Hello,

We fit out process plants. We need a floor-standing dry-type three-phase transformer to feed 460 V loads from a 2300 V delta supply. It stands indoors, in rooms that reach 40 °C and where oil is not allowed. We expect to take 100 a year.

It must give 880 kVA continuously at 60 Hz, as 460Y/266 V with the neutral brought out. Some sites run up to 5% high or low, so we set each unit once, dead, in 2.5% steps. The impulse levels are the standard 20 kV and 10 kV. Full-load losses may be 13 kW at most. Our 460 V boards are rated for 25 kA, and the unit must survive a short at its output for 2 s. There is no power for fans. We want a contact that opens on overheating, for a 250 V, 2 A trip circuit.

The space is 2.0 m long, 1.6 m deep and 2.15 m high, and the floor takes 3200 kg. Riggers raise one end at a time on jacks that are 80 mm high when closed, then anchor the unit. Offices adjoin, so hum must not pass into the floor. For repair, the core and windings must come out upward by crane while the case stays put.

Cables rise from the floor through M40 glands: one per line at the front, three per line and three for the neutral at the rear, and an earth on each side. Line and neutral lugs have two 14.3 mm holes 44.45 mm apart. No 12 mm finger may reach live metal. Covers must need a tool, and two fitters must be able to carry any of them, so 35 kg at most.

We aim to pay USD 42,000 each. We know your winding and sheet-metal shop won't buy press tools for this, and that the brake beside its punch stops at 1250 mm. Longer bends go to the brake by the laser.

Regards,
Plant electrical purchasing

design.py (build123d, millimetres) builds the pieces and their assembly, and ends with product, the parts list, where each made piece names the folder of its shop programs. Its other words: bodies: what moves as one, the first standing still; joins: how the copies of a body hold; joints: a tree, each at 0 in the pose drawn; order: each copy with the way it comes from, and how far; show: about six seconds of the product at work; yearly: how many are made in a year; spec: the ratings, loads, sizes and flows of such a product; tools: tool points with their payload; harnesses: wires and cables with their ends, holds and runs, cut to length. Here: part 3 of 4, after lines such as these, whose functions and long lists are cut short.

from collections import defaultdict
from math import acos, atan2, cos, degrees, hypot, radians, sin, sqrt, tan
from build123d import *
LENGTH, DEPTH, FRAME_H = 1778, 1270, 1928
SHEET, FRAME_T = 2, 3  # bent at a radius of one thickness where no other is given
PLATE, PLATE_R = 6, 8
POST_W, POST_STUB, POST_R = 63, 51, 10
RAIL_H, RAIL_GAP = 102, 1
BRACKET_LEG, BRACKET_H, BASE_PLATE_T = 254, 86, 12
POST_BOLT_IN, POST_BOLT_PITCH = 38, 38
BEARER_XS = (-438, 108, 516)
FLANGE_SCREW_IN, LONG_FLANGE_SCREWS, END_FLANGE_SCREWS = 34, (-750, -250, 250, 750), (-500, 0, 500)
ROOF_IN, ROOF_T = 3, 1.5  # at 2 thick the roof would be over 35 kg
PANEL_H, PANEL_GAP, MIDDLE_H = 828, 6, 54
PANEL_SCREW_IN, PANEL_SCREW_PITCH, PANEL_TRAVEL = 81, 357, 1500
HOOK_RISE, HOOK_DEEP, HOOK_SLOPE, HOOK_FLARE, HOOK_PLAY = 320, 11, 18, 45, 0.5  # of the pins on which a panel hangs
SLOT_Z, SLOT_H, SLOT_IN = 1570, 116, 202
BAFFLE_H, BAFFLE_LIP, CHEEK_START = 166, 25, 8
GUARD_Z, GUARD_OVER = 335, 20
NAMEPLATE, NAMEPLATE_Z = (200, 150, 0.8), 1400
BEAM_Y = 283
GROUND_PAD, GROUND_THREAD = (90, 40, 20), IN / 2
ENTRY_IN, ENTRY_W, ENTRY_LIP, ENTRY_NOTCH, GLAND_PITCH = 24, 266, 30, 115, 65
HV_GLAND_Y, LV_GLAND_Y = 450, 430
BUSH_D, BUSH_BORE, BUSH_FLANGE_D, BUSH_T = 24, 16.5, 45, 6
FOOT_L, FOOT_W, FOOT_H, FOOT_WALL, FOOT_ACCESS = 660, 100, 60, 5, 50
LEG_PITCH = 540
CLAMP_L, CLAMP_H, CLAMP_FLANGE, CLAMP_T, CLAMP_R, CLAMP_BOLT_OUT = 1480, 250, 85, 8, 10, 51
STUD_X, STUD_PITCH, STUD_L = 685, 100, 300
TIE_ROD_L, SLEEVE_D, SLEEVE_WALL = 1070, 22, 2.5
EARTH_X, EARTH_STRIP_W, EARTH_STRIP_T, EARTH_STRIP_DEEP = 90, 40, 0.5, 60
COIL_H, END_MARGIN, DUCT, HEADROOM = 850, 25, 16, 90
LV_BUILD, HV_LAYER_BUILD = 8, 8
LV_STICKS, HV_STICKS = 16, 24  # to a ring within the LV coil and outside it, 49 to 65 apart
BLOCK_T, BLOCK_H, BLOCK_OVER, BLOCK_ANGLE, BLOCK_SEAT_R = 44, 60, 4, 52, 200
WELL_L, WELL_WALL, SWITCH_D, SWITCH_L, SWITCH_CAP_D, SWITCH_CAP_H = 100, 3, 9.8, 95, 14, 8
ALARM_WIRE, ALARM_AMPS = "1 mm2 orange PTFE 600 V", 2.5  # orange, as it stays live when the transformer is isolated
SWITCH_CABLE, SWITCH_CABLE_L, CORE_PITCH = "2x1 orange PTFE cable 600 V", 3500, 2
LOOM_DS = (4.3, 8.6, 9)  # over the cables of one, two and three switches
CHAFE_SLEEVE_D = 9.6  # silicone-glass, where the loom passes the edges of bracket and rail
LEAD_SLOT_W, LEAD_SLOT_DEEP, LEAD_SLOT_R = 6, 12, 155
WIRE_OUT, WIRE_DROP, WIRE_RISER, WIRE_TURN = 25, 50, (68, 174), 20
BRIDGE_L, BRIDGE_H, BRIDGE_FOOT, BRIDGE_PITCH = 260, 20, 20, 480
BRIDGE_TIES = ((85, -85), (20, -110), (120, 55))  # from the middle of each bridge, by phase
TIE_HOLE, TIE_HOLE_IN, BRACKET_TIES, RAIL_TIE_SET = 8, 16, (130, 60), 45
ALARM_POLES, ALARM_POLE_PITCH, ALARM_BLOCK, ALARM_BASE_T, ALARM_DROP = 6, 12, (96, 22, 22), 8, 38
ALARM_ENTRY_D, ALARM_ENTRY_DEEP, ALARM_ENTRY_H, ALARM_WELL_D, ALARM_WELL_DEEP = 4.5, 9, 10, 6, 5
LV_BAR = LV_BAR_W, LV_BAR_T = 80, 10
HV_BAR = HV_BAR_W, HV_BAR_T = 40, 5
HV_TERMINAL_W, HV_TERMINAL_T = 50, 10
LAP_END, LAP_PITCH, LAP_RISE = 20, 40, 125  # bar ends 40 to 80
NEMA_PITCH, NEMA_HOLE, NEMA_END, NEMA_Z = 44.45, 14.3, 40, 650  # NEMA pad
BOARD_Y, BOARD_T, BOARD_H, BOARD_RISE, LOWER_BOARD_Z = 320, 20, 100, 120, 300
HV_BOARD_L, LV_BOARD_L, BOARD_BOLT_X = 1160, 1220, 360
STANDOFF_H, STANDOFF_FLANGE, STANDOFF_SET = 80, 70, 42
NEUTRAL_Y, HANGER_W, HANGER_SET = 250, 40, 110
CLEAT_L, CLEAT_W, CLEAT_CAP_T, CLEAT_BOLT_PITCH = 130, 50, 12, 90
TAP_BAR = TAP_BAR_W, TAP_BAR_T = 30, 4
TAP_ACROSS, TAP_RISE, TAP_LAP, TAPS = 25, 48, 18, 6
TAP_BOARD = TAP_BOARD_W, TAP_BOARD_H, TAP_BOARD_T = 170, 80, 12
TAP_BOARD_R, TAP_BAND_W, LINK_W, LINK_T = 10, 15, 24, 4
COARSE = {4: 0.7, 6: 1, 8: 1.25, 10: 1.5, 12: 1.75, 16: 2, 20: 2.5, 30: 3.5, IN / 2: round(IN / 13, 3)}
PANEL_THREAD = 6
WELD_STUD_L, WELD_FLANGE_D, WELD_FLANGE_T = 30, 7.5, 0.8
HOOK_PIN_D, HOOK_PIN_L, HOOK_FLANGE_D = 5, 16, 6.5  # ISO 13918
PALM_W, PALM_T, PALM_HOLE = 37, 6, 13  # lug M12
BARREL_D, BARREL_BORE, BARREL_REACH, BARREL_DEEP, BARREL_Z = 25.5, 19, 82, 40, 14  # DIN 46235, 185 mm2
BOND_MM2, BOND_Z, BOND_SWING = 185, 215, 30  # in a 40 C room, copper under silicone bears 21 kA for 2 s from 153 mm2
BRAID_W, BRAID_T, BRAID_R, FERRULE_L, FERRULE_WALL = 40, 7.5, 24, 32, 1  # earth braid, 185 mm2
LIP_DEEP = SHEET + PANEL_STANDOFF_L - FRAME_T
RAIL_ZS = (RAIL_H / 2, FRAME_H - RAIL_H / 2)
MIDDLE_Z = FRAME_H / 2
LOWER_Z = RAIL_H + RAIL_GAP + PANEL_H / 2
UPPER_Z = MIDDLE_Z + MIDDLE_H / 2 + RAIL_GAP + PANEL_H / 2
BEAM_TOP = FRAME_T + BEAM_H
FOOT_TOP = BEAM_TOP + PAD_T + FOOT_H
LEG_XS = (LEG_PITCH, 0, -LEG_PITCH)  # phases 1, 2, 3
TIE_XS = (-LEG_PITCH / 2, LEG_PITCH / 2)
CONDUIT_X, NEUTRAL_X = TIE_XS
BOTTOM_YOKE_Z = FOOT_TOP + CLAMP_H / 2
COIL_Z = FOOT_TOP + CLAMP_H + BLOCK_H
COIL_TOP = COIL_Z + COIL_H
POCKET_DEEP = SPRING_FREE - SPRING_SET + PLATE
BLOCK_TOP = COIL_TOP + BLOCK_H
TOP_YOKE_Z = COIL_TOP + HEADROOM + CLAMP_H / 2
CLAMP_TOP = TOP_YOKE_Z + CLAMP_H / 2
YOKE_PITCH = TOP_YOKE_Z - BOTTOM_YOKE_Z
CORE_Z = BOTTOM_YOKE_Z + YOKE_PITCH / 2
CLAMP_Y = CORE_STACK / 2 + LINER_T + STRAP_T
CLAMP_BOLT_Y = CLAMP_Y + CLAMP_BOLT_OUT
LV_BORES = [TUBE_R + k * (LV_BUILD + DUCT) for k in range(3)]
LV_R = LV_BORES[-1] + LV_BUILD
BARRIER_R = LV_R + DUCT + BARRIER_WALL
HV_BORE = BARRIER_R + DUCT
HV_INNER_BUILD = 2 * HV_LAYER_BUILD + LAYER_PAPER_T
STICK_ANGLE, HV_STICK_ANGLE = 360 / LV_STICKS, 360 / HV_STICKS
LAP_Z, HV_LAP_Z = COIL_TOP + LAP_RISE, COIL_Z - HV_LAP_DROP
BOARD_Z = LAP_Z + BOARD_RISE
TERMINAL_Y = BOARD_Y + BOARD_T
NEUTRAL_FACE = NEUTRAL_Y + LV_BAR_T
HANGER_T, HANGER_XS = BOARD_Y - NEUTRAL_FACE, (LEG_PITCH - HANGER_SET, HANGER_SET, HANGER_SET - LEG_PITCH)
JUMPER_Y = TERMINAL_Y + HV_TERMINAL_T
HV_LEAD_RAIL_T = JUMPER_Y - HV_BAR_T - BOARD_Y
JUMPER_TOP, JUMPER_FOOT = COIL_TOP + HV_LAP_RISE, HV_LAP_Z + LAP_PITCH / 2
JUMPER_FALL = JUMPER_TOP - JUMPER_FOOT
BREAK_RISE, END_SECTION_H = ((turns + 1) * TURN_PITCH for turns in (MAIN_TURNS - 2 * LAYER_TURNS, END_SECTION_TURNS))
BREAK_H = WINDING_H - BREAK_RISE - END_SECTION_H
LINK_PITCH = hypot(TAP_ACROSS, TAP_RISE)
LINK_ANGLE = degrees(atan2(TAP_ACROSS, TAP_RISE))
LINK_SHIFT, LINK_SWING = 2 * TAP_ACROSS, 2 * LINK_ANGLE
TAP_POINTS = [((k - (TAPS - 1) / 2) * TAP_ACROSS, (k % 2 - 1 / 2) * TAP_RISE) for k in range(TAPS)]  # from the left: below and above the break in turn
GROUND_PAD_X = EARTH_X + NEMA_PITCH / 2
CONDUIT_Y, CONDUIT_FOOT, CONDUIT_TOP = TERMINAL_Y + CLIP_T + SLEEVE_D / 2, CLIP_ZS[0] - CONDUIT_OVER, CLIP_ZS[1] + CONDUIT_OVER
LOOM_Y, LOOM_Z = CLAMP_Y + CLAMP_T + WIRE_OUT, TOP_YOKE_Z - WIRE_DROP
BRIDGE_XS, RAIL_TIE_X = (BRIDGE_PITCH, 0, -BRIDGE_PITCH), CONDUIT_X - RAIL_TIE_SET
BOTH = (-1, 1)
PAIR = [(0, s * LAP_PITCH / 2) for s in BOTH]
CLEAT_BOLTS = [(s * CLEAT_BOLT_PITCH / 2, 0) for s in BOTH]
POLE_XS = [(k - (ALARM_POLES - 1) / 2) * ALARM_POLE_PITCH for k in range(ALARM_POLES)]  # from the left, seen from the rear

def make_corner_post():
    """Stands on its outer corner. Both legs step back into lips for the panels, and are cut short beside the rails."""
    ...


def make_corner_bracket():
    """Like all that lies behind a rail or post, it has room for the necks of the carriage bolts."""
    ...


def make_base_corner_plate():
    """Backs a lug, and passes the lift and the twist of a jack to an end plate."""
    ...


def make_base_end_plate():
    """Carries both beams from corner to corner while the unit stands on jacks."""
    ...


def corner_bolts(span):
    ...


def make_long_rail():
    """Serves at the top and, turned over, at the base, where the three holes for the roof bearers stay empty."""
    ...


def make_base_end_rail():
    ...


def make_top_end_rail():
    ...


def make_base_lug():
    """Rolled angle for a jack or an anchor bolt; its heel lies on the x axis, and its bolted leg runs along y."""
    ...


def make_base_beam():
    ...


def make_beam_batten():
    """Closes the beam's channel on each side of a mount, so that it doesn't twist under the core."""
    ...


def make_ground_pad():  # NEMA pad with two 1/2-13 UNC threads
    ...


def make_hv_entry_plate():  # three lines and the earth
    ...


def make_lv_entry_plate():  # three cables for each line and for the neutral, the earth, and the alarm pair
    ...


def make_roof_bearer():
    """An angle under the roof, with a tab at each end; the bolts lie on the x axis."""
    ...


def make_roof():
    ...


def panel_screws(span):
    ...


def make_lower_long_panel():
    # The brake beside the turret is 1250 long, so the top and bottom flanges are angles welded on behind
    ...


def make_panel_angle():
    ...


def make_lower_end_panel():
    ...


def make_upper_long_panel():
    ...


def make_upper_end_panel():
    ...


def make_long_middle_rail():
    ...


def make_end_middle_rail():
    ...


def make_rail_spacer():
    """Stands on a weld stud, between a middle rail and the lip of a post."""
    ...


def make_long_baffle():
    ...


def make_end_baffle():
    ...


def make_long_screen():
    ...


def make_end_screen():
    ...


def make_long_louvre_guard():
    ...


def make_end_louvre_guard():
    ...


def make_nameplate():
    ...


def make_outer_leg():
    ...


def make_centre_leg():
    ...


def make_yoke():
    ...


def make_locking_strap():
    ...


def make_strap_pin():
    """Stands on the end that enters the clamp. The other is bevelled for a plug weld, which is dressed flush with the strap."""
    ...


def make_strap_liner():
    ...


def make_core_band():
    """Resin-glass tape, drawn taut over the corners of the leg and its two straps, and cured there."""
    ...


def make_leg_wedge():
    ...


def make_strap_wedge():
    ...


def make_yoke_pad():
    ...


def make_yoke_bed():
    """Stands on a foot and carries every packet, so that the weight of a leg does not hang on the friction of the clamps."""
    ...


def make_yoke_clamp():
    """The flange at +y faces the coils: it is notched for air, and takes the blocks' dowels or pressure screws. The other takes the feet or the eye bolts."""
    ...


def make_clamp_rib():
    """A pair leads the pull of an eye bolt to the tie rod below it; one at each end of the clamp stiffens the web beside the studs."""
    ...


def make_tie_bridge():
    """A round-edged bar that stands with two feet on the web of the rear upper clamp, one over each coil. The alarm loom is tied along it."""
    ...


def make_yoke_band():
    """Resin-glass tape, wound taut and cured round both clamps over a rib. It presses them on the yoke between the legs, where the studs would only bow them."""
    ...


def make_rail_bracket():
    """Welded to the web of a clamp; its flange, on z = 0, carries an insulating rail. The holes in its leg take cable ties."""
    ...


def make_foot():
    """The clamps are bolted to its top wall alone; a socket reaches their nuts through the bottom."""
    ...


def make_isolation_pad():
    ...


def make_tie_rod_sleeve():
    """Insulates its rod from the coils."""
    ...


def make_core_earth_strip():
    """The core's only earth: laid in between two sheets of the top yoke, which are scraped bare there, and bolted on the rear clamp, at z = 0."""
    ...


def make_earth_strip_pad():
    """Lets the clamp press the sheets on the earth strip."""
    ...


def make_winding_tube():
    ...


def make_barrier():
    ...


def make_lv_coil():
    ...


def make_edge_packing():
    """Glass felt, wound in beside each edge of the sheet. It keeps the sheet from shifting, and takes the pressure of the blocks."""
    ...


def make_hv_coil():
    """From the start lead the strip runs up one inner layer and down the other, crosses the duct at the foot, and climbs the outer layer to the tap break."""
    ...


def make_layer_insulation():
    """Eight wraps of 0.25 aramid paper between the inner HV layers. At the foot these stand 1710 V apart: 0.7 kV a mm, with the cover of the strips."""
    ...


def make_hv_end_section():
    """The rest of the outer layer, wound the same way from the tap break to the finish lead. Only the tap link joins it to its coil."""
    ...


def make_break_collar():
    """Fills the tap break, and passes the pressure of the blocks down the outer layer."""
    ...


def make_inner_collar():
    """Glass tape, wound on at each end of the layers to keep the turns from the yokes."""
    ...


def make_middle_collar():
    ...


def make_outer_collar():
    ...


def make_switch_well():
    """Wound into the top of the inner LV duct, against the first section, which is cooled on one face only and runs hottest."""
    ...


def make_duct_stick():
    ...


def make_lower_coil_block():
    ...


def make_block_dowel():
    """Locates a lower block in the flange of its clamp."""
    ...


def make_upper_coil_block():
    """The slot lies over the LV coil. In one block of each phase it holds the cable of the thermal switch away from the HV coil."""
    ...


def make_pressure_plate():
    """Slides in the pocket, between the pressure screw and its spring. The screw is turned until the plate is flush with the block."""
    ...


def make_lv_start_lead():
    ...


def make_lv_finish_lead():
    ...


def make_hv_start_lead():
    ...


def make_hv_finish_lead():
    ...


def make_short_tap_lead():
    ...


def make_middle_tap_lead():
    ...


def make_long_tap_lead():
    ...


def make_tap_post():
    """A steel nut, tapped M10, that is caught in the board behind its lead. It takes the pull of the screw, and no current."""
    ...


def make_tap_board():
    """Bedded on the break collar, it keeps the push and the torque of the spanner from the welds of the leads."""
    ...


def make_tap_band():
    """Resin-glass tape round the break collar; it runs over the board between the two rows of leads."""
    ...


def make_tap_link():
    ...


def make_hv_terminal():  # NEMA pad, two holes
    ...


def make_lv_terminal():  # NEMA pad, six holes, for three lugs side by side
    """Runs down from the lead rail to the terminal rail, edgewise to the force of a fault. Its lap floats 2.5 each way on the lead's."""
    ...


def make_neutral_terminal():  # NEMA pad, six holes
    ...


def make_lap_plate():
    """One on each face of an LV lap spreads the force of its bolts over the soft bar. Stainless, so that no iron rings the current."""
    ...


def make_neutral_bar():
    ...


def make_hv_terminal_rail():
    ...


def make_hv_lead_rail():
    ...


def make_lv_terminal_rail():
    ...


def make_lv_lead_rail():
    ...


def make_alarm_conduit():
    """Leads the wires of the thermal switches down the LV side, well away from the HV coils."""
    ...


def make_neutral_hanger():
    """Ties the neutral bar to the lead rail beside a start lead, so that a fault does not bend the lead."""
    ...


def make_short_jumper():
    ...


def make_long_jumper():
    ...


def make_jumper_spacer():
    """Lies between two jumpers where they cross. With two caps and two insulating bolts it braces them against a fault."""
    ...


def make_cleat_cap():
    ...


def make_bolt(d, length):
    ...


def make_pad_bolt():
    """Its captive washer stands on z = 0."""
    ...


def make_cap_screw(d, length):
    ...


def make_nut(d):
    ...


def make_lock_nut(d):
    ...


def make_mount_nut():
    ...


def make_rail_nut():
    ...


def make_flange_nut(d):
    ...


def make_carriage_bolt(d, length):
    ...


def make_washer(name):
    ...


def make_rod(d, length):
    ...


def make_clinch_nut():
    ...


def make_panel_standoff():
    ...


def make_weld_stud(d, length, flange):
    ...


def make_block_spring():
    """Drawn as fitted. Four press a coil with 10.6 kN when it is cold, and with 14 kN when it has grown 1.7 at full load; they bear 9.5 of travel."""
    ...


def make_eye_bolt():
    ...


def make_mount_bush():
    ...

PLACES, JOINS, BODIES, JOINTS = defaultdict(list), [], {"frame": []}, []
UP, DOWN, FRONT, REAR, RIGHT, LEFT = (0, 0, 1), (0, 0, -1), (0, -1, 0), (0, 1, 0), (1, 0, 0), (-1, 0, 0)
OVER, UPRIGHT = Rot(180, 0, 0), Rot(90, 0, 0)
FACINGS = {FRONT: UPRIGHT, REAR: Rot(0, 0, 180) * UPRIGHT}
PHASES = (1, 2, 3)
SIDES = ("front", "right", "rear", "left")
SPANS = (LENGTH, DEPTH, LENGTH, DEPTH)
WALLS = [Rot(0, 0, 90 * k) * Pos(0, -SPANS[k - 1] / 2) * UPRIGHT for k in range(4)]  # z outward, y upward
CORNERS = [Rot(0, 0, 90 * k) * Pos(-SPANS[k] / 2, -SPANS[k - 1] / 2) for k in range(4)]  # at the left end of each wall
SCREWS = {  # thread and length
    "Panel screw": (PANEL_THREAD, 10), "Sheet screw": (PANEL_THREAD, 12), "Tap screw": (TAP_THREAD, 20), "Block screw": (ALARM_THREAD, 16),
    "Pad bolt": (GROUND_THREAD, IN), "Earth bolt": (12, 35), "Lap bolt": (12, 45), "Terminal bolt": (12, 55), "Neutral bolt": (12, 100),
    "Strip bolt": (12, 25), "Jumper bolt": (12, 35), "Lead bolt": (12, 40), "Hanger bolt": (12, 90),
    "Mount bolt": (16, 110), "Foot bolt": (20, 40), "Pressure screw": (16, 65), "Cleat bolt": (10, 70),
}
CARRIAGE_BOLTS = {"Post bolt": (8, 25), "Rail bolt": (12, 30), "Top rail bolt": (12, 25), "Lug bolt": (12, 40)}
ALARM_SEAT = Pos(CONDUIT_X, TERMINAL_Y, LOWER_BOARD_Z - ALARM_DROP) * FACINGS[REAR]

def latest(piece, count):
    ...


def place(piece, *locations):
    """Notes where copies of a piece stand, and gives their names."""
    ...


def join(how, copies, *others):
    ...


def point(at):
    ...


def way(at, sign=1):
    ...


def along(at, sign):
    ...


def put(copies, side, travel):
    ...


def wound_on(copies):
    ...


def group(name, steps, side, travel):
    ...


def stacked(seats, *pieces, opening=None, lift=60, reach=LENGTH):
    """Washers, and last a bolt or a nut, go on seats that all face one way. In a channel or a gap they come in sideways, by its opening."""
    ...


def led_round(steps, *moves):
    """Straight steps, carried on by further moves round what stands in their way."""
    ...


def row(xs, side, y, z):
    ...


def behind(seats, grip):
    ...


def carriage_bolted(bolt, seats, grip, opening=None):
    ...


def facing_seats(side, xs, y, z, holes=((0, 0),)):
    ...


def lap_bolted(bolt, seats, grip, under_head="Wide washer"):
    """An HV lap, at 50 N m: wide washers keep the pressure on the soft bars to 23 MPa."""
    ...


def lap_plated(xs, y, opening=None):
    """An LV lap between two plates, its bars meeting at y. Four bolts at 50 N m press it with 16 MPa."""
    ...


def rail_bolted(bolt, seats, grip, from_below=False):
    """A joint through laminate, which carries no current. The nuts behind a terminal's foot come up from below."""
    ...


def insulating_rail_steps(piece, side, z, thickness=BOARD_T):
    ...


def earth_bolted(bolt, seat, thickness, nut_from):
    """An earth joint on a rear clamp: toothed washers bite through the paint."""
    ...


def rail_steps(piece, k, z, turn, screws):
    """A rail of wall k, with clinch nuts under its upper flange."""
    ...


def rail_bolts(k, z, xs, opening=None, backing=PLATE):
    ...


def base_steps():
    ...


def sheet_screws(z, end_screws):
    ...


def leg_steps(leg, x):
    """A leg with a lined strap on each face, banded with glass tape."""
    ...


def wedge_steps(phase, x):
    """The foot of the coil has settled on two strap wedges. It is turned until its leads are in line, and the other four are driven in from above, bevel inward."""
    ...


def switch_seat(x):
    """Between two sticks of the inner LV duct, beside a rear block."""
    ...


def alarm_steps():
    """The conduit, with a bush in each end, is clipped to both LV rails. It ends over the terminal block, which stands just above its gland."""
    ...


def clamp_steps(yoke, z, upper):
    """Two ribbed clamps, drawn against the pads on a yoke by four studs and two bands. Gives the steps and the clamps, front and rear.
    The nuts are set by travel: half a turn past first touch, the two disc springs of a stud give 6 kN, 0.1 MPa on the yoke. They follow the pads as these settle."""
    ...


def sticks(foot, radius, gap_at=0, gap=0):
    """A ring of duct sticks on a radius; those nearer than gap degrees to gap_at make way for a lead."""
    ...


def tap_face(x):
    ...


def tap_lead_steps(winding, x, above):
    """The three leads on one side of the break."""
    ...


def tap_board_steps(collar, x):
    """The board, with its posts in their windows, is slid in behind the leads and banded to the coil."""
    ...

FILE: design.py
def coil_steps(phase, x):
    """One phase, wound outward on its tube; the whole set is then impregnated and baked once.
    The start leads are TIG welded to the bare conductor on the table before the mandrel, and are wound in with it.
    The others are welded as the winding reaches them; behind the taps a chill bar stands in for the stick until then.
    Gives the steps, and the packing and collars of each end."""
    # Sticks, well and layer insulation are laid in between the sections as a winding grows; the steps add each winding whole
    foot = Pos(x, 0, COIL_Z)
    wound, ends = foot * Pos(0, 0, END_MARGIN), (foot, foot * Pos(0, 0, COIL_H - END_MARGIN))
    lv, hv, barrier = place("LV coil", wound) + place("HV coil", wound) + place("Barrier", foot)
    hv_end, = place("HV end section", wound * Pos(0, 0, BREAK_RISE + BREAK_H))
    packing = join("glue", place("Edge packing", *ends), lv)
    inner_collars, middle_collars = (join("glue", place(piece, *ends), hv) for piece in ("Inner collar", "Middle collar"))
    outer_collars = [join("glue", place("Outer collar", at), winding)[0] for at, winding in zip(ends, (hv, hv_end))]
    break_collar = join("glue", place("Break collar", wound * Pos(0, 0, BREAK_RISE)), hv, hv_end)
    well = join("glue", place("Switch well", switch_seat(x) * OVER), lv)
    outer_sticks = join("glue", sticks(foot, HV_BORE + HV_INNER_BUILD), hv, hv_end)
    behind_taps = outer_sticks.pop(HV_STICKS * 3 // 4)
    steps = [
        {"put": join("glue", place("Winding tube", foot), lv)},
        put(join("weld", place("LV start lead", foot), lv), REAR, 30),
        put(join("glue", sticks(foot, LV_BORES[0] + LV_BUILD, 90, 2 * STICK_ANGLE) + sticks(foot, LV_BORES[1] + LV_BUILD), lv) + well, DOWN, COIL_H),
        wound_on([lv]),
        put(join("weld", place("LV finish lead", foot), lv), REAR, 200),
        wound_on(packing),
        put(join("glue", sticks(foot, LV_R, 90, STICK_ANGLE), lv, barrier), DOWN, COIL_H),
        wound_on([barrier]),
        put(join("glue", sticks(foot, BARRIER_R, 270, HV_STICK_ANGLE), barrier, hv) + outer_sticks, DOWN, COIL_H),
        put(join("weld", place("HV start lead", foot), hv), DOWN, 100),
        wound_on([hv]),
        wound_on(join("glue", place("Layer insulation", foot), hv)),
        *tap_lead_steps(hv, x, above=False),
        wound_on([hv_end]),
        *tap_lead_steps(hv_end, x, above=True),
        put(join("weld", place("HV finish lead", foot), hv_end), FRONT, 30),
        put([behind_taps], UP, COIL_H),
        *map(wound_on, (inner_collars, middle_collars, outer_collars, break_collar)),
        *tap_board_steps(*break_collar, x),
        put(join("glue", place("Thermal switch", switch_seat(x)), *well), UP, WELL_L),  # bedded in silicone, after the bake
    ]
    return group(f"coil set {phase}", steps, UP, YOKE_PITCH), zip(packing, inner_collars, middle_collars, outer_collars)

def core_and_coil_steps():
    # The yokes are laced into the legs sheet by sheet; the steps move whole stacks
    bottom, top = place("Yoke", Pos(0, 0, BOTTOM_YOKE_Z), Pos(0, 0, TOP_YOKE_Z) * OVER)
    steps = [{"put": [bottom]}]
    for x in LEG_XS:
        leg, = join("glue", place("Outer leg" if x else "Centre leg", Pos(x, 0, CORE_Z) * Rot(0, 0, 180 * (x < 0))), bottom, top)
        steps += leg_steps(leg, x)
    lower_steps, lower_clamps = clamp_steps(bottom, BOTTOM_YOKE_Z, False)
    upper_steps, upper_clamps = clamp_steps(top, TOP_YOKE_Z, True)
    steps += lower_steps
    steps.append(put(join("glue", place("Yoke bed", *[Pos(x, 0, FOOT_TOP) for x in LEG_XS]), bottom), DOWN, 30))
    steps.append(put(place("Foot", *[Pos(x, 0, FOOT_TOP - FOOT_H / 2) for x in LEG_XS]), DOWN, 30))
    for side in FACINGS:
        seats = row(LEG_XS, side, CLAMP_BOLT_Y, FOOT_TOP + CLAMP_T)
        steps += stacked(seats, "Washer M20", "Foot bolt", opening=side) + stacked(behind(seats, CLAMP_T + FOOT_WALL), "Washer M20", "Nut M20")

    for phase, x in enumerate(LEG_XS, 1):
        wound, (heel, head) = coil_steps(phase, x)
        dowels, lower, upper, springs, plates = [], [], [], [], []
        for angle in (BLOCK_ANGLE - 180, -BLOCK_ANGLE, BLOCK_ANGLE, 180 - BLOCK_ANGLE):
            spoke = Pos(x, 0) * Rot(0, 0, angle)
            lower += join("glue", place("Lower coil block", spoke * Pos(0, 0, COIL_Z)), lower_clamps[angle > 0], *heel)
            dowels += join("glue", place("Block dowel", spoke * Pos(BLOCK_SEAT_R, 0, FOOT_TOP + CLAMP_H - CLAMP_T)), lower[-1])
            upper += join("glue", place("Upper coil block", spoke * Pos(0, 0, COIL_TOP) * OVER), *head)
            springs += place("Block spring", spoke * Pos(BLOCK_SEAT_R, 0, BLOCK_TOP - POCKET_DEEP))
            plates += place("Pressure plate", spoke * Pos(BLOCK_SEAT_R, 0, BLOCK_TOP - PLATE))
        for block, dowel in zip(lower, dowels):
            steps += group(f"{block} with dowel", [{"put": [block]}, put([dowel], DOWN, 30)], UP, 30)
        steps += [*wound, *wedge_steps(phase, x), put(upper, UP, 30), put(springs, UP, 50), put(plates, UP, 30)]
    steps += [put([top], UP, 300), *upper_steps]

    for side in FACINGS:
        seats = row(TIE_XS, side, CLAMP_BOLT_Y, CLAMP_TOP - CLAMP_H + CLAMP_T)
        eyes = row(TIE_XS, side, CLAMP_BOLT_Y, CLAMP_TOP)
        steps += [
            put(place("Tie rod sleeve", *row(TIE_XS, side, CLAMP_BOLT_Y, FOOT_TOP + CLAMP_H)), side, 200),
            put(place("Tie rod", *row(TIE_XS, side, CLAMP_BOLT_Y, CORE_Z + TIE_ROD_L / 2)), UP, TIE_ROD_L + CLAMP_H),
            *stacked(seats, "Washer M16", "Lock nut M16", opening=side),
            *stacked(behind(seats, YOKE_PITCH - CLAMP_H + 2 * CLAMP_T), "Washer M16", "Lock nut M16", opening=side),
            *stacked([at * Rot(0, 0, degrees(atan2(at.position.Y, at.position.X))) for at in eyes], "Eye bolt"),  # each in the plane of its sling
            *stacked(behind(eyes, CLAMP_T), "Washer M30", "Nut M30", opening=side),
        ]
    return steps


def lv_steps():
    """The finishes of the LV coils go to X1, X2 and X3. The starts meet on the neutral bar and X0, which stands midway between two lines."""
    def seats(xs, y, z, *holes):
        return facing_seats(REAR, xs, y, z, *holes)

    face, grip = TERMINAL_Y + LV_BAR_T, LV_BAR_T + BOARD_T
    return [
        put(place("Neutral bar", Pos(0, NEUTRAL_FACE, LAP_Z) * UPRIGHT), RIGHT, LENGTH),
        *lap_plated(LEG_XS, NEUTRAL_Y),
        *insulating_rail_steps("LV lead rail", REAR, BOARD_Z),
        *insulating_rail_steps("LV terminal rail", REAR, LOWER_BOARD_Z),
        put(place("LV terminal", *seats(LEG_XS, TERMINAL_Y, LAP_Z)), REAR, 60),
        *rail_bolted("Terminal bolt", seats(LEG_XS, face, BOARD_Z), grip),
        *lap_plated(LEG_XS, TERMINAL_Y, RIGHT),
        put(place("Neutral terminal", *seats([NEUTRAL_X], NEUTRAL_FACE, LAP_Z)), REAR, 150),
        *lap_plated([NEUTRAL_X], NEUTRAL_FACE),
        *rail_bolted("Terminal bolt", seats((*LEG_XS, NEUTRAL_X), face, LOWER_BOARD_Z), grip, from_below=True),
        put(place("Neutral hanger", *seats(HANGER_XS, NEUTRAL_FACE, LAP_Z)), UP, 250),
        *rail_bolted("Neutral bolt", seats(HANGER_XS, TERMINAL_Y, BOARD_Z, PAIR), BOARD_T + HANGER_T),
        *rail_bolted("Hanger bolt", seats(HANGER_XS, BOARD_Y, LAP_Z), HANGER_T + LV_BAR_T),
        *alarm_steps(),
    ]


def hv_steps():
    """Each terminal takes the start of its own coil, and a jumper from the finish of another: H1 from coil 2, H2 from coil 3, H3 from coil 1.
    The HV coils are wound against the hand of the LV coils, which gives Dyn1. A rail holds each end of each jumper, so that none hangs on a winding."""
    def seats(y, z, *holes):
        return facing_seats(FRONT, LEG_XS, y, z, *holes)

    def slant(legs):
        return degrees(atan2(-JUMPER_FALL, legs * LEG_PITCH))

    heads = seats(JUMPER_Y, JUMPER_TOP)
    short = place("Short jumper", *[at * Rot(0, 0, slant(1) - 90) for at in heads[1:]])
    long = place("Long jumper", heads[0] * Rot(0, 0, slant(-2) - 90))
    cleats = [at * Pos(f * LEG_PITCH, -f * JUMPER_FALL) * Rot(0, 0, (slant(1) + slant(-2)) / 2 + 90) for at, f in zip(heads[1:], (1 / 3, 2 / 3))]
    crossing = 2 * HV_BAR_T + BOARD_T
    cleat_seats = [at * Pos(u, v, crossing + CLEAT_CAP_T) for at in cleats for u, v in CLEAT_BOLTS]
    return [
        *insulating_rail_steps("HV lead rail", FRONT, BOARD_Z, HV_LEAD_RAIL_T),
        *rail_bolted("Terminal bolt", seats(JUMPER_Y, BOARD_Z), HV_BAR_T + HV_LEAD_RAIL_T),
        *insulating_rail_steps("HV terminal rail", FRONT, LOWER_BOARD_Z),
        put(place("HV terminal", *seats(TERMINAL_Y, HV_LAP_Z)), FRONT, 60),
        *rail_bolted("Terminal bolt", seats(JUMPER_Y, LOWER_BOARD_Z, PAIR), HV_TERMINAL_T + BOARD_T, from_below=True),
        *lap_bolted("Lead bolt", seats(JUMPER_Y, JUMPER_FOOT - LAP_PITCH), HV_TERMINAL_T + HV_BAR_T, "Washer M12"),
        put(short, FRONT, 60), *stacked([at * Pos(0, 0, HV_BAR_T) for at in cleats], "Jumper spacer"), put(long, FRONT, 60),
        *lap_bolted("Lap bolt", seats(JUMPER_Y + HV_BAR_T, JUMPER_FOOT), HV_TERMINAL_T + 2 * HV_BAR_T),
        *lap_bolted("Jumper bolt", seats(JUMPER_Y + HV_BAR_T, JUMPER_TOP), 2 * HV_BAR_T),
        *stacked([at * Pos(0, 0, crossing) for at in cleats], "Cleat cap"), *stacked(behind(cleats, 0), "Cleat cap", lift=30),
        *stacked(cleat_seats, "Cleat bolt"), *stacked(behind(cleat_seats, crossing + 2 * CLEAT_CAP_T), "Cleat nut", lift=20),
    ]


def turns_out(screw):
    d, length = SCREWS[screw]
    return round(360 * (length + 1) / COARSE[d])


def screw_joint(name, screw, at, copies):
    """A screw that is taken right out for service."""
    BODIES[name] = copies
    JOINTS.append({"name": name, "type": "screw", "on": "frame", "moves": name, "at": point(at), "axis": way(at),
                   "pitch": COARSE[SCREWS[screw][0]], "range": [0, turns_out(screw)], "comes_out": True})


def tap_steps(phase, x):
    """The link closes the tap break. From the left, its five places give 164, 160, 156, 152 and 148 turns: 2.5% a step.
    It stands on the middle one, and is moved only with the supply off. Its screws, at 25 N m, press it on the leads with 26 MPa."""
    at = tap_face(x) * Pos(*TAP_POINTS[TAPS // 2], TAP_BOARD_T + TAP_BAR_T) * Rot(0, 0, -LINK_ANGLE - 90)
    name, link = f"tap link {phase}", place("Tap link", at)
    seats = [at * Pos(u, 0, LINK_T) for u in (0, LINK_PITCH)]
    washers, screws = stacked(seats, "Conical washer M10", "Tap screw")
    BODIES[name] = link
    # With both screws out the link is free: no guide leads it, and a hand carries it from one pair of posts to another
    JOINTS.append({"name": name, "type": "turn-slide", "on": "frame", "moves": name, "at": point(at), "axis": RIGHT, "about": way(at),
                   "range": {"slide": [-LINK_SHIFT, LINK_SHIFT], "turn": [0, LINK_SWING]}, "comes_out": True,
                   "after": tap_undone(phase), "holds_by": [washers["put"][0], *link]})
    for joint, seat, washer, screw in zip(tap_undone(phase), seats, washers["put"], screws["put"]):
        screw_joint(joint, "Tap screw", seat, [screw, washer])
    return [put(link, FRONT, 30), washers, screws]


def tap_undone(phase):
    return {f"{end} tap screw {phase}": turns_out("Tap screw") for end in ("upper", "lower")}


def links_at(tap):
    """All three links on one of their five places, counted from 0 at the left."""
    return {f"tap link {n}.{part}": value for n in PHASES for part, value in (("slide", (tap // 2 - 1) * LINK_SHIFT), ("turn", tap % 2 * LINK_SWING))}


def mounting_steps():
    """The core and coils are lowered onto six rubber pads; rubber bushes keep their hum out of the bolts.
    These are run down just snug into nuts that are welded in the beams, and are undone from above."""
    active = core_and_coil_steps() + lv_steps() + hv_steps() + [step for phase, x in enumerate(LEG_XS, 1) for step in tap_steps(phase, x)]
    steps = [put(place("Isolation pad", *row(LEG_XS, side, BEAM_Y, BEAM_TOP)), UP, 30) for side in FACINGS] + group("core and coils", active, UP, 300)
    for side in FACINGS:
        seats = row(LEG_XS, side, BEAM_Y, FOOT_TOP + BUSH_T)
        steps += stacked(row(LEG_XS, side, BEAM_Y, FOOT_TOP), "Mount bush")
        steps += led_round(stacked(seats, "Mount washer", "Mount bolt"), [105, 0, 0], [0, 0, 175], [0, side[1] * DEPTH, 0])
    for piece, turn, s in (("HV entry plate", 0, -1), ("LV entry plate", 180, 1)):
        plate = place(piece, Rot(0, 0, turn) * Pos(0, -DEPTH / 2, RAIL_H))
        if piece == "LV entry plate":
            seat = [Pos(CONDUIT_X, LV_GLAND_Y, RAIL_H + FRAME_T)]
            steps.append({"group": "plate with gland", "steps": [{"put": plate}, *stacked(seat, "Alarm gland"), *stacked(behind(seat, FRAME_T), "Gland nut")]})
            plate = ["@plate with gland"]
        steps.append({"put": plate, "path": [[0, 0, 2 * ENTRY_LIP], [0, s * DEPTH / 2, 0]]})
    return steps + sheet_screws(RAIL_H + FRAME_T, END_FLANGE_SCREWS[::2])


def earth_steps():
    """Two bonds end on the right rear ground pad, which is bare stainless, each under a bolt of its own: the braid from the lower clamp, and the cable from the foot of X0."""
    ferrule, palm = BRAID_T + 2 * FERRULE_WALL, Pos(0, 0, PALM_T)
    braid_seat, lug_seat = (Pos(GROUND_PAD_X + s * NEMA_PITCH / 2, BEAM_Y, BEAM_TOP + GROUND_PAD[2]) for s in BOTH)
    on_neutral = Pos(NEUTRAL_X, TERMINAL_Y + LV_BAR_T, BOND_Z) * FACINGS[REAR] * Rot(0, 0, 180)
    return [
        *stacked([braid_seat], "Earth braid", opening=REAR), *stacked([lug_seat * Rot(0, 0, -BOND_SWING)], "Cable lug", opening=REAR, lift=30),
        *stacked([braid_seat * Pos(0, 0, ferrule), lug_seat * palm], "Pad bolt"),
        *earth_bolted("Earth bolt", Pos(EARTH_X, CLAMP_BOLT_Y, FOOT_TOP + CLAMP_T + ferrule), ferrule, FRONT),
        *stacked([on_neutral], "Cable lug"), *stacked([on_neutral * palm], "Lock washer", "Earth bolt", lift=30),
        *stacked(behind([on_neutral], LV_BAR_T), "Rail nut", lift=25),
    ]


def frame_steps():
    z, steps = RAIL_ZS[1], []
    for k, corner in enumerate(CORNERS):
        post, = place("Corner post", corner)
        faces = [(WALLS[k], -1, SPANS[k]), (WALLS[k - 1], 1, SPANS[k - 1])]
        pressed = [{"put": [post]}]
        for wall, s, span in faces:  # capacitor-discharge welds
            pins = [wall * Pos(s * (span / 2 - POST_W), level + HOOK_RISE, -HOOK_DEEP) * Rot(0, 90 * s, 0) for level in (LOWER_Z, UPPER_Z)]
            pressed.append(put(join("weld", place("Hook pin", *pins), post), along(wall, -s), 40))
        for wall, s, span in faces:
            holes = [wall * Pos(x, y + level, -LIP_DEEP - FRAME_T) for level in (LOWER_Z, UPPER_Z) for x, y in panel_screws(span) if s * x > 0]
            pressed.append(put(join("press", place("Panel standoff", *holes), post), way(wall, -1), 30))
        steps += group(f"{post} with standoffs", pressed, UP, 150)
        for level, backing in zip(RAIL_ZS, (BASE_PLATE_T, PLATE)):
            if level == z:
                steps.append(put(place("Corner bracket", corner * Pos(0, 0, z)), UP, 120))
            for wall, s, span in faces:
                seats = [wall * Pos(s * (span / 2 - POST_BOLT_IN), level + j * POST_BOLT_PITCH / 2) for j in BOTH]
                steps += carriage_bolted("Post bolt", seats, FRAME_T + backing, along(wall, -s))
    for k in (1, 3):
        steps += rail_steps("Top end rail", k, z, 0, END_FLANGE_SCREWS) + rail_bolts(k, z, corner_bolts(DEPTH))
    for k, s in ((0, 1), (2, -1)):
        steps += rail_steps("Long rail", k, z, 90 * k, LONG_FLANGE_SCREWS) + rail_bolts(k, z, corner_bolts(LENGTH))
        if k == 0:
            steps.append(put(place("Roof bearer", *[Pos(x, 0, z) * Rot(0, 0, 90) * UPRIGHT for x in BEARER_XS]), REAR, 100))
        steps += rail_bolts(k, z, [s * x for x in BEARER_XS], along(WALLS[k], -s), FRAME_T)
    for side, wall, span in zip(SIDES, WALLS, SPANS):
        middle = place("Long middle rail" if span == LENGTH else "End middle rail", wall * Pos(0, MIDDLE_Z))
        seats = [wall * Pos(s * (span / 2 - PANEL_SCREW_IN), MIDDLE_Z, -FRAME_T) for s in BOTH]
        studs = join("weld", place("Weld stud", *seats), *middle)  # capacitor-discharge welds
        steps += group(f"{side} middle rail", [{"put": middle}, put(studs, way(wall, -1), 30), *stacked(behind(seats, 0), "Rail spacer")], way(wall), 60)
        steps += stacked(behind(seats, LIP_DEEP), "Flange nut M6")
    return steps + [put(place("Roof", Pos(0, 0, FRAME_H)), UP, 30), *sheet_screws(FRAME_H + ROOF_T, END_FLANGE_SCREWS)]


def panel_steps(side, wall, span):
    kind, steps = "long" if span == LENGTH else "end", []
    for level, z in (("Lower", LOWER_Z), ("Upper", UPPER_Z)):
        name, at = f"{side} {level.lower()} panel", wall * Pos(0, z)
        panel = place(f"{level} {kind} panel", at)
        BODIES[name], off_hooks = list(panel), way(at * Rot(-HOOK_SLOPE, 0, 0))
        if level == "Upper":  # the baffle's lip is spot welded, its cheeks and the screen are stitched
            plate = join("weld", place(f"{kind.title()} baffle", wall * Pos(0, SLOT_Z, -SHEET)), *panel)
            guard = join("weld", place(f"{kind.title()} screen", wall * Pos(0, SLOT_Z + BAFFLE_H, -SHEET) * Rot(-90, 0, 0)), *plate)
            BODIES[name] += plate + guard
            steps += group(name, [{"put": panel}, put(plate, way(wall, -1), 40), put(guard, way(wall, -1), 150)], off_hooks, 200)
        else:  # spot welds
            welded = place(f"{kind.title()} louvre guard", wall * Pos(0, GUARD_Z, -SHEET))
            if kind == "long":
                welded += place("Panel angle", *[at * Rot(0, 0, a) * Pos(0, PANEL_H / 2) for a in (0, 180)])
            BODIES[name] += join("weld", welded, *panel)
            steps += group(name, [{"put": panel}, put(welded, way(wall, -1), 40)], off_hooks, 200)
        seats = [at * Pos(*p) for p in panel_screws(span)]
        steps += stacked(seats, "Panel screw")
        for k, (seat, screw) in enumerate(zip(seats, steps[-1]["put"]), 1):
            screw_joint(f"{name} screw {k}", "Panel screw", seat, [screw])
        # With its screws out a panel stays hanging on its two pins; two people draw it up and out along the slope of its notches, and carry it away
        JOINTS.append({"name": name, "type": "slide", "on": "frame", "moves": name, "at": point(at), "axis": off_hooks,
                       "range": [0, PANEL_TRAVEL], "comes_out": True, "after": unscrewed(name), "holds_by": "hand"})
    return steps


def unscrewed(panel):
    return {f"{panel} screw {k + 1}": turns_out("Panel screw") for k in range(len(panel_screws(LENGTH)))}


def nameplate_steps():
    plate = join("glue", place("Nameplate", WALLS[2] * Pos(0, NAMEPLATE_Z)), BODIES["rear upper panel"][0])
    BODIES["rear upper panel"] += plate
    return [put(plate, REAR, 10)]


ORDER = [*base_steps(), *mounting_steps(), *earth_steps(), *frame_steps(),
         *[step for wall in zip(SIDES, WALLS, SPANS) for step in panel_steps(*wall)], *nameplate_steps()]


# Wiring

TRIP_NETS = ("TRIP-IN", "TRIP-12", "TRIP-23", "TRIP-OUT")  # before, between and behind the three switches
FREE = {  # length of each stretch that bends; the straight ones take their span and the slack
    "switch": 110, "risers": (188, 192, 182), "fork": (45, 51), "climb": 110, "crossing": 128, "drop": 132, "tail": 49, "link": 26, "bond": 460,
}
TIE_SLACK = 1


def route(*via):
    return {"via": [point(Pos(stop)) if isinstance(stop, tuple) else stop for stop in via]}


def block_end(poles, out):
    """Ferrules in the upper or the lower clamps of these poles."""
    def mouth(x):
        return point(ALARM_SEAT * Pos(x, out[2] * ALARM_BLOCK[1] / 2, ALARM_ENTRY_H))

    xs = [POLE_XS[pole - 1] for pole in poles]
    return {"on": "Alarm terminal block-1", "by": "ferrule", "at": mouth(sum(xs) / len(xs)), "out": out, "row": LEFT,
            "pins": {str(pole): mouth(x) for pole, x in zip(poles, xs)}}


def alarm_loom():
    """Each switch keeps its own two-core cable all the way to the terminal block, so that there is no joint in the hot air over the coils.
    The cables are threaded and tied from the switches downward, and then cut to length, stripped, numbered and given their ferrules.
    The ties are of PEEK, for 240 C. The whole loom rides on the core and coils, and crosses no joint."""
    def tied(first, *others):
        """Straight from tie to tie, and through the grommets between them."""
        via = [first]
        for name in others:
            via += [holds[via[-1]]["at"][0] - holds[name]["at"][0] + TIE_SLACK, name]
        return route(*via)

    ends = {"block": block_end(range(1, ALARM_POLES + 1), UP) | {"fitted_in_place": True, "keyed": "a marker sleeve on each core gives its pole"}}
    holds, runs, cables = {}, [], []
    radius, (across, out), flange = CHAFE_SLEEVE_D / 2, WIRE_RISER, COIL_TOP + HEADROOM
    fork_x, top = CLAMP_T + radius - BOARD_BOLT_X - STANDOFF_SET, BOARD_Z + (STANDOFF_H - TIE_HOLE_IN + TIE_HOLE / 2) / 2
    for phase, x, middle, ties, joins_at in zip(PHASES, LEG_XS, BRIDGE_XS, BRIDGE_TIES, "aab"):
        switch, bed, block, poles = f"switch {phase}", f"slot {phase}", f"Upper coil block-{4 * phase - 1}", (2 * phase - 1, 2 * phase)
        slot = Pos(x, 0, BLOCK_TOP - LEAD_SLOT_DEEP + LEAD_SLOT_W / 2) * Rot(0, 0, BLOCK_ANGLE) * Pos(LEAD_SLOT_R, 0) * Rot(-90, 0, 0)
        ends[switch] = {"on": f"Thermal switch-{phase}", "by": "lead", "at": point(switch_seat(x) * Pos(0, 0, SWITCH_CAP_H)), "out": UP,
                        "row": along(slot, 1), "pitch": CORE_PITCH}
        holds[bed] = {"by": "glue", "on": block, "at": point(slot * Pos(0, 0, BLOCK_T / 2)), "along": way(slot), "after": block}  # neutral-cure silicone fills the slot
        for letter, tie in zip("ab", ties):
            d = LOOM_DS[1] if fork_x < middle + tie < across else LOOM_DS[0]
            holds[f"tie {phase}{letter}"] = {"tie": f"Tie bridge-{phase}", "at": [middle + tie, CLAMP_Y + CLAMP_T + BRIDGE_H + d / 2, LOOM_Z], "along": LEFT}
        before, behind_slot = (point(slot * Pos(0, 0, s * (BLOCK_T + WIRE_TURN) / 2)) for s in BOTH)
        runs.append(route(switch, FREE["switch"], before, bed, FREE["risers"][phase - 1], behind_slot, *[(x + across, out, flange + s * WIRE_TURN) for s in BOTH],
                          (x + across, LOOM_Y, LOOM_Z - WIRE_TURN / 2), f"tie {phase}{joins_at}"))
        cores = [[TRIP_NETS[pole // 2], str(k), str(pole), "orange", ALARM_AMPS] for k, pole in enumerate(poles, 1)]
        cables.append({"kind": SWITCH_CABLE, "d": LOOM_DS[0], "from": switch, "to": "block", "cores": cores})

    rail_y, rail_z = BOARD_Y + BOARD_T / 2, BOARD_Z + BOARD_H / 2 + radius
    holds |= {
        "fork": {"at": [fork_x, LOOM_Y, BOARD_Z - (STANDOFF_H + WIRE_TURN) / 2], "along": UP},
        **{f"bracket {letter}": {"tie": "Rail bracket-7", "at": [fork_x, BOARD_Y - back, top], "along": REAR} for letter, back in zip("ab", BRACKET_TIES)},
        "rail": {"tie": "LV lead rail-1", "at": [RAIL_TIE_X, rail_y, rail_z], "along": RIGHT},
        **{f"{name} bush": {"by": f"Conduit bush-{k}", "at": point(at), "along": DOWN} for k, name, at in zip((1, 2), ("lower", "upper"), PLACES["Conduit bush"])},
    }
    runs += [
        tied("tie 1a", "tie 1b", "tie 2a", "tie 2b", "tie 3a"),
        *[route(tie, free, "fork") for tie, free in zip(("tie 3a", "tie 3b"), FREE["fork"])],
        route("fork", FREE["climb"], "bracket a", BRACKET_TIES[0] - BRACKET_TIES[1] + TIE_SLACK, "bracket b", FREE["crossing"], (fork_x + WIRE_TURN, BOARD_Y, rail_z + radius), "rail",
              FREE["drop"], (CONDUIT_X - WIRE_TURN / 2, CONDUIT_Y, rail_z), "upper bush") | {"cover": "white sleeve"},
        route("upper bush", CONDUIT_TOP - CONDUIT_FOOT + TIE_SLACK, "lower bush") | {"in": "Alarm conduit-1"},
        ["lower bush", FREE["tail"], "block"],
    ]
    return {"name": "Alarm loom", "after": latest("Block screw", 1)[0], "ends": ends, "holds": holds, "runs": runs, "cables": cables}


def alarm_link(phase):
    """A loop under the terminal block, from the second lead of this phase's switch to the first of the next."""
    a, b = 2 * phase, 2 * phase + 1
    return {"name": f"Alarm link {a}-{b}", "after": latest("Block screw", 1)[0], "ends": {f"pole {pole}": block_end([pole], DOWN) for pole in (a, b)},
            "runs": [[f"pole {a}", FREE["link"], f"pole {b}"]], "wires": [[TRIP_NETS[phase], f"pole {a}.{a}", f"pole {b}.{b}", ALARM_WIRE, ALARM_AMPS]]}


def neutral_bond():
    """Earths X0, and carries current only in a fault. It is crimped on the bench, and its bight leaves the core and coils free on their rubber pads."""
    ends, holds = {}, {}
    for k, name, on, lug in zip((1, 2), ("pad", "X0"), ("Ground pad-1", "Neutral terminal-1"), PLACES["Cable lug"]):
        floor, mouth = (point(lug * Pos(BARREL_REACH - deep, 0, BARREL_Z)) for deep in (BARREL_DEEP, 0))
        ends[name] = {"on": on, "drawn": f"Cable lug-{k}", "by": "ring M12", "at": floor, "out": along(lug, 1), "row": way(lug), "mm2": BOND_MM2}
        holds[f"{name} barrel"] = {"by": f"Cable lug-{k}", "at": mouth, "along": along(lug, 1)}
    return {"name": "Neutral bond", "after": "Cable lug-2", "ends": ends, "holds": holds,
            "runs": [["X0", BARREL_DEEP, "X0 barrel", FREE["bond"], "pad barrel", BARREL_DEEP, "pad"]],
            "wires": [["PE", "X0.1", "pad.1", f"{BOND_MM2} mm2 green-yellow silicone 600 V"]]}


def copies(piece, shape):
    return [at * shape for at in PLACES[piece]]


if __name__ == "__main__":
    assembly = Compound(children=[
        *copies("Corner post", make_corner_post()),  # Corner post
        *copies("Corner bracket", make_corner_bracket()),  # Corner bracket
        *copies("Base corner plate", make_base_corner_plate()),  # Base corner plate
        *copies("Long rail", make_long_rail()),  # Long rail
        *copies("Base end rail", make_base_end_rail()),  # Base end rail
        *copies("Top end rail", make_top_end_rail()),  # Top end rail
        *copies("Base lug", make_base_lug()),  # Base lug
        *copies("Base beam", make_base_beam()),  # Base beam
        *copies("Base end plate", make_base_end_plate()),  # Base end plate
        *copies("Beam batten", make_beam_batten()),  # Beam batten
        *copies("Roof bearer", make_roof_bearer()),  # Roof bearer
        *copies("Roof", make_roof()),  # Roof
        *copies("Lower long panel", make_lower_long_panel()),  # Lower long panel
        *copies("Lower end panel", make_lower_end_panel()),  # Lower end panel
        *copies("Panel angle", make_panel_angle()),  # Panel angle
        *copies("Upper long panel", make_upper_long_panel()),  # Upper long panel
        *copies("Upper end panel", make_upper_end_panel()),  # Upper end panel
        *copies("Long middle rail", make_long_middle_rail()),  # Long middle rail
        *copies("End middle rail", make_end_middle_rail()),  # End middle rail
        *copies("Rail spacer", make_rail_spacer()),  # Rail spacer
        *copies("Long baffle", make_long_baffle()),  # Long baffle
        *copies("End baffle", make_end_baffle()),  # End baffle
        *copies("Long screen", make_long_screen()),  # Long screen
        *copies("End screen", make_end_screen()),  # End screen
        *copies("Long louvre guard", make_long_louvre_guard()),  # Long louvre guard
        *copies("End louvre guard", make_end_louvre_guard()),  # End louvre guard
        *copies("Ground pad", make_ground_pad()),  # Ground pad
        *copies("HV entry plate", make_hv_entry_plate()),  # HV entry plate
        *copies("LV entry plate", make_lv_entry_plate()),  # LV entry plate
        *copies("Nameplate", make_nameplate()),  # Nameplate
        *copies("Outer leg", make_outer_leg()),  # Outer leg

        *copies("Centre leg", make_centre_leg()),  # Centre leg
        *copies("Yoke", make_yoke()),  # Yoke
        *copies("Locking strap", make_locking_strap()),  # Locking strap
        *copies("Strap pin", make_strap_pin()),  # Strap pin
        *copies("Yoke clamp", make_yoke_clamp()),  # Yoke clamp
        *copies("Clamp rib", make_clamp_rib()),  # Clamp rib
        *copies("Rail bracket", make_rail_bracket()),  # Rail bracket
        *copies("Tie bridge", make_tie_bridge()),  # Tie bridge
        *copies("Foot", make_foot()),  # Foot
        *copies("Strap liner", make_strap_liner()),  # Strap liner
        *copies("Yoke pad", make_yoke_pad()),  # Yoke pad
        *copies("Yoke bed", make_yoke_bed()),  # Yoke bed
        *copies("Earth strip pad", make_earth_strip_pad()),  # Earth strip pad
        *copies("Lower coil block", make_lower_coil_block()),  # Lower coil block
        *copies("Upper coil block", make_upper_coil_block()),  # Upper coil block
        *copies("Tap board", make_tap_board()),  # Tap board
        *copies("HV terminal rail", make_hv_terminal_rail()),  # HV terminal rail
        *copies("LV terminal rail", make_lv_terminal_rail()),  # LV terminal rail
        *copies("HV lead rail", make_hv_lead_rail()),  # HV lead rail
        *copies("LV lead rail", make_lv_lead_rail()),  # LV lead rail
        *copies("Neutral hanger", make_neutral_hanger()),  # Neutral hanger
        *copies("Jumper spacer", make_jumper_spacer()),  # Jumper spacer
        *copies("Core band", make_core_band()),  # Core band
        *copies("Yoke band", make_yoke_band()),  # Yoke band
        *copies("Tap band", make_tap_band()),  # Tap band
        *copies("Winding tube", make_winding_tube()),  # Winding tube
        *copies("Barrier", make_barrier()),  # Barrier
        *copies("Duct stick", make_duct_stick()),  # Duct stick
        *copies("Tie rod sleeve", make_tie_rod_sleeve()),  # Tie rod sleeve
        *copies("LV coil", make_lv_coil()),  # LV coil
        *copies("HV coil", make_hv_coil()),  # HV coil
        *copies("Layer insulation", make_layer_insulation()),  # Layer insulation
        *copies("HV end section", make_hv_end_section()),  # HV end section
        *copies("Break collar", make_break_collar()),  # Break collar
        *copies("LV start lead", make_lv_start_lead()),  # LV start lead
        *copies("LV finish lead", make_lv_finish_lead()),  # LV finish lead
        *copies("HV start lead", make_hv_start_lead()),  # HV start lead
        *copies("HV finish lead", make_hv_finish_lead()),  # HV finish lead
        *copies("Short jumper", make_short_jumper()),  # Short jumper
        *copies("Long jumper", make_long_jumper()),  # Long jumper
        *copies("HV terminal", make_hv_terminal()),  # HV terminal
        *copies("LV terminal", make_lv_terminal()),  # LV terminal
        *copies("Neutral terminal", make_neutral_terminal()),  # Neutral terminal
        *copies("Neutral bar", make_neutral_bar()),  # Neutral bar
        *copies("Lap plate", make_lap_plate()),  # Lap plate
        *copies("Short tap lead", make_short_tap_lead()),  # Short tap lead
        *copies("Middle tap lead", make_middle_tap_lead()),  # Middle tap lead
        *copies("Long tap lead", make_long_tap_lead()),  # Long tap lead
        *copies("Tap post", make_tap_post()),  # Tap post
        *copies("Tap link", make_tap_link()),  # Tap link
        *copies("Core earth strip", make_core_earth_strip()),  # Core earth strip
        *copies("Isolation pad", make_isolation_pad()),  # Isolation pad
        *copies("Pressure plate", make_pressure_plate()),  # Pressure plate
        *copies("Block dowel", make_block_dowel()),  # Block dowel
        *copies("Leg wedge", make_leg_wedge()),  # Leg wedge
        *copies("Strap wedge", make_strap_wedge()),  # Strap wedge
        *copies("Edge packing", make_edge_packing()),  # Edge packing
        *copies("Inner collar", make_inner_collar()),  # Inner collar
        *copies("Middle collar", make_middle_collar()),  # Middle collar
        *copies("Outer collar", make_outer_collar()),  # Outer collar
        *copies("Switch well", make_switch_well()),  # Switch well
        *copies("Alarm conduit", make_alarm_conduit()),  # Alarm conduit
        *copies("Cleat cap", make_cleat_cap()),  # Cleat cap
        *copies("Panel screw", make_bolt(*SCREWS["Panel screw"])),  # Panel screw
        *copies("Sheet screw", make_bolt(*SCREWS["Sheet screw"])),  # Sheet screw
        *copies("Tap screw", make_bolt(*SCREWS["Tap screw"])),  # Tap screw
        *copies("Pad bolt", make_pad_bolt()),  # Pad bolt
        *copies("Earth bolt", make_bolt(*SCREWS["Earth bolt"])),  # Earth bolt
        *copies("Lap bolt", make_bolt(*SCREWS["Lap bolt"])),  # Lap bolt
        *copies("Terminal bolt", make_bolt(*SCREWS["Terminal bolt"])),  # Terminal bolt
        *copies("Neutral bolt", make_bolt(*SCREWS["Neutral bolt"])),  # Neutral bolt
        *copies("Strip bolt", make_bolt(*SCREWS["Strip bolt"])),  # Strip bolt
        *copies("Jumper bolt", make_bolt(*SCREWS["Jumper bolt"])),  # Jumper bolt
        *copies("Lead bolt", make_bolt(*SCREWS["Lead bolt"])),  # Lead bolt
        *copies("Hanger bolt", make_bolt(*SCREWS["Hanger bolt"])),  # Hanger bolt
        *copies("Mount bolt", make_bolt(*SCREWS["Mount bolt"])),  # Mount bolt
        *copies("Foot bolt", make_bolt(*SCREWS["Foot bolt"])),  # Foot bolt
        *copies("Pressure screw", make_bolt(*SCREWS["Pressure screw"])),  # Pressure screw
        *copies("Cleat bolt", make_bolt(*SCREWS["Cleat bolt"])),  # Cleat bolt
        *copies("Post bolt", make_carriage_bolt(*CARRIAGE_BOLTS["Post bolt"])),  # Post bolt
        *copies("Rail bolt", make_carriage_bolt(*CARRIAGE_BOLTS["Rail bolt"])),  # Rail bolt
        *copies("Top rail bolt", make_carriage_bolt(*CARRIAGE_BOLTS["Top rail bolt"])),  # Top rail bolt
        *copies("Lug bolt", make_carriage_bolt(*CARRIAGE_BOLTS["Lug bolt"])),  # Lug bolt
        *copies("Flange nut M6", make_flange_nut(6)),  # Flange nut M6
        *copies("Flange nut M8", make_flange_nut(8)),  # Flange nut M8
        *copies("Flange nut M12", make_flange_nut(12)),  # Flange nut M12
        *copies("Cleat nut", make_nut(10)),  # Cleat nut
        *copies("Mount nut", make_mount_nut()),  # Mount nut
        *copies("Rail nut", make_rail_nut()),  # Rail nut
        *copies("Lock nut M16", make_lock_nut(16)),  # Lock nut M16
        *copies("Lock nut M20", make_lock_nut(20)),  # Lock nut M20
        *copies("Nut M12", make_nut(12)),  # Nut M12
        *copies("Nut M16", make_nut(16)),  # Nut M16
        *copies("Nut M20", make_nut(20)),  # Nut M20
        *copies("Nut M30", make_nut(30)),  # Nut M30
        *copies("Washer M12", make_washer("Washer M12")),  # Washer M12
        *copies("Washer M16", make_washer("Washer M16")),  # Washer M16
        *copies("Washer M20", make_washer("Washer M20")),  # Washer M20
        *copies("Washer M30", make_washer("Washer M30")),  # Washer M30
        *copies("Wide washer", make_washer("Wide washer")),  # Wide washer
        *copies("Disc spring", make_washer("Disc spring")),  # Disc spring
        *copies("Block spring", make_block_spring()),  # Block spring
        *copies("Conical washer M10", make_washer("Conical washer M10")),  # Conical washer M10
        *copies("Conical washer M12", make_washer("Conical washer M12")),  # Conical washer M12
        *copies("Lock washer", make_washer("Lock washer")),  # Lock washer
        *copies("Mount washer", make_washer("Mount washer")),  # Mount washer
        *copies("Clinch nut", make_clinch_nut()),  # Clinch nut
        *copies("Panel standoff", make_panel_standoff()),  # Panel standoff
        *copies("Clamp stud", make_rod(20, STUD_L)),  # Clamp stud
        *copies("Tie rod", make_rod(16, TIE_ROD_L)),  # Tie rod
        *copies("Weld stud", make_weld_stud(PANEL_THREAD, WELD_STUD_L, WELD_FLANGE_D)),  # Weld stud
        *copies("Hook pin", make_weld_stud(HOOK_PIN_D, HOOK_PIN_L, HOOK_FLANGE_D)),  # Hook pin
        *copies("Block screw", make_cap_screw(*SCREWS["Block screw"])),  # Block screw
        *copies("Eye bolt", make_eye_bolt()),  # Eye bolt
        *copies("Mount bush", make_mount_bush()),  # Mount bush
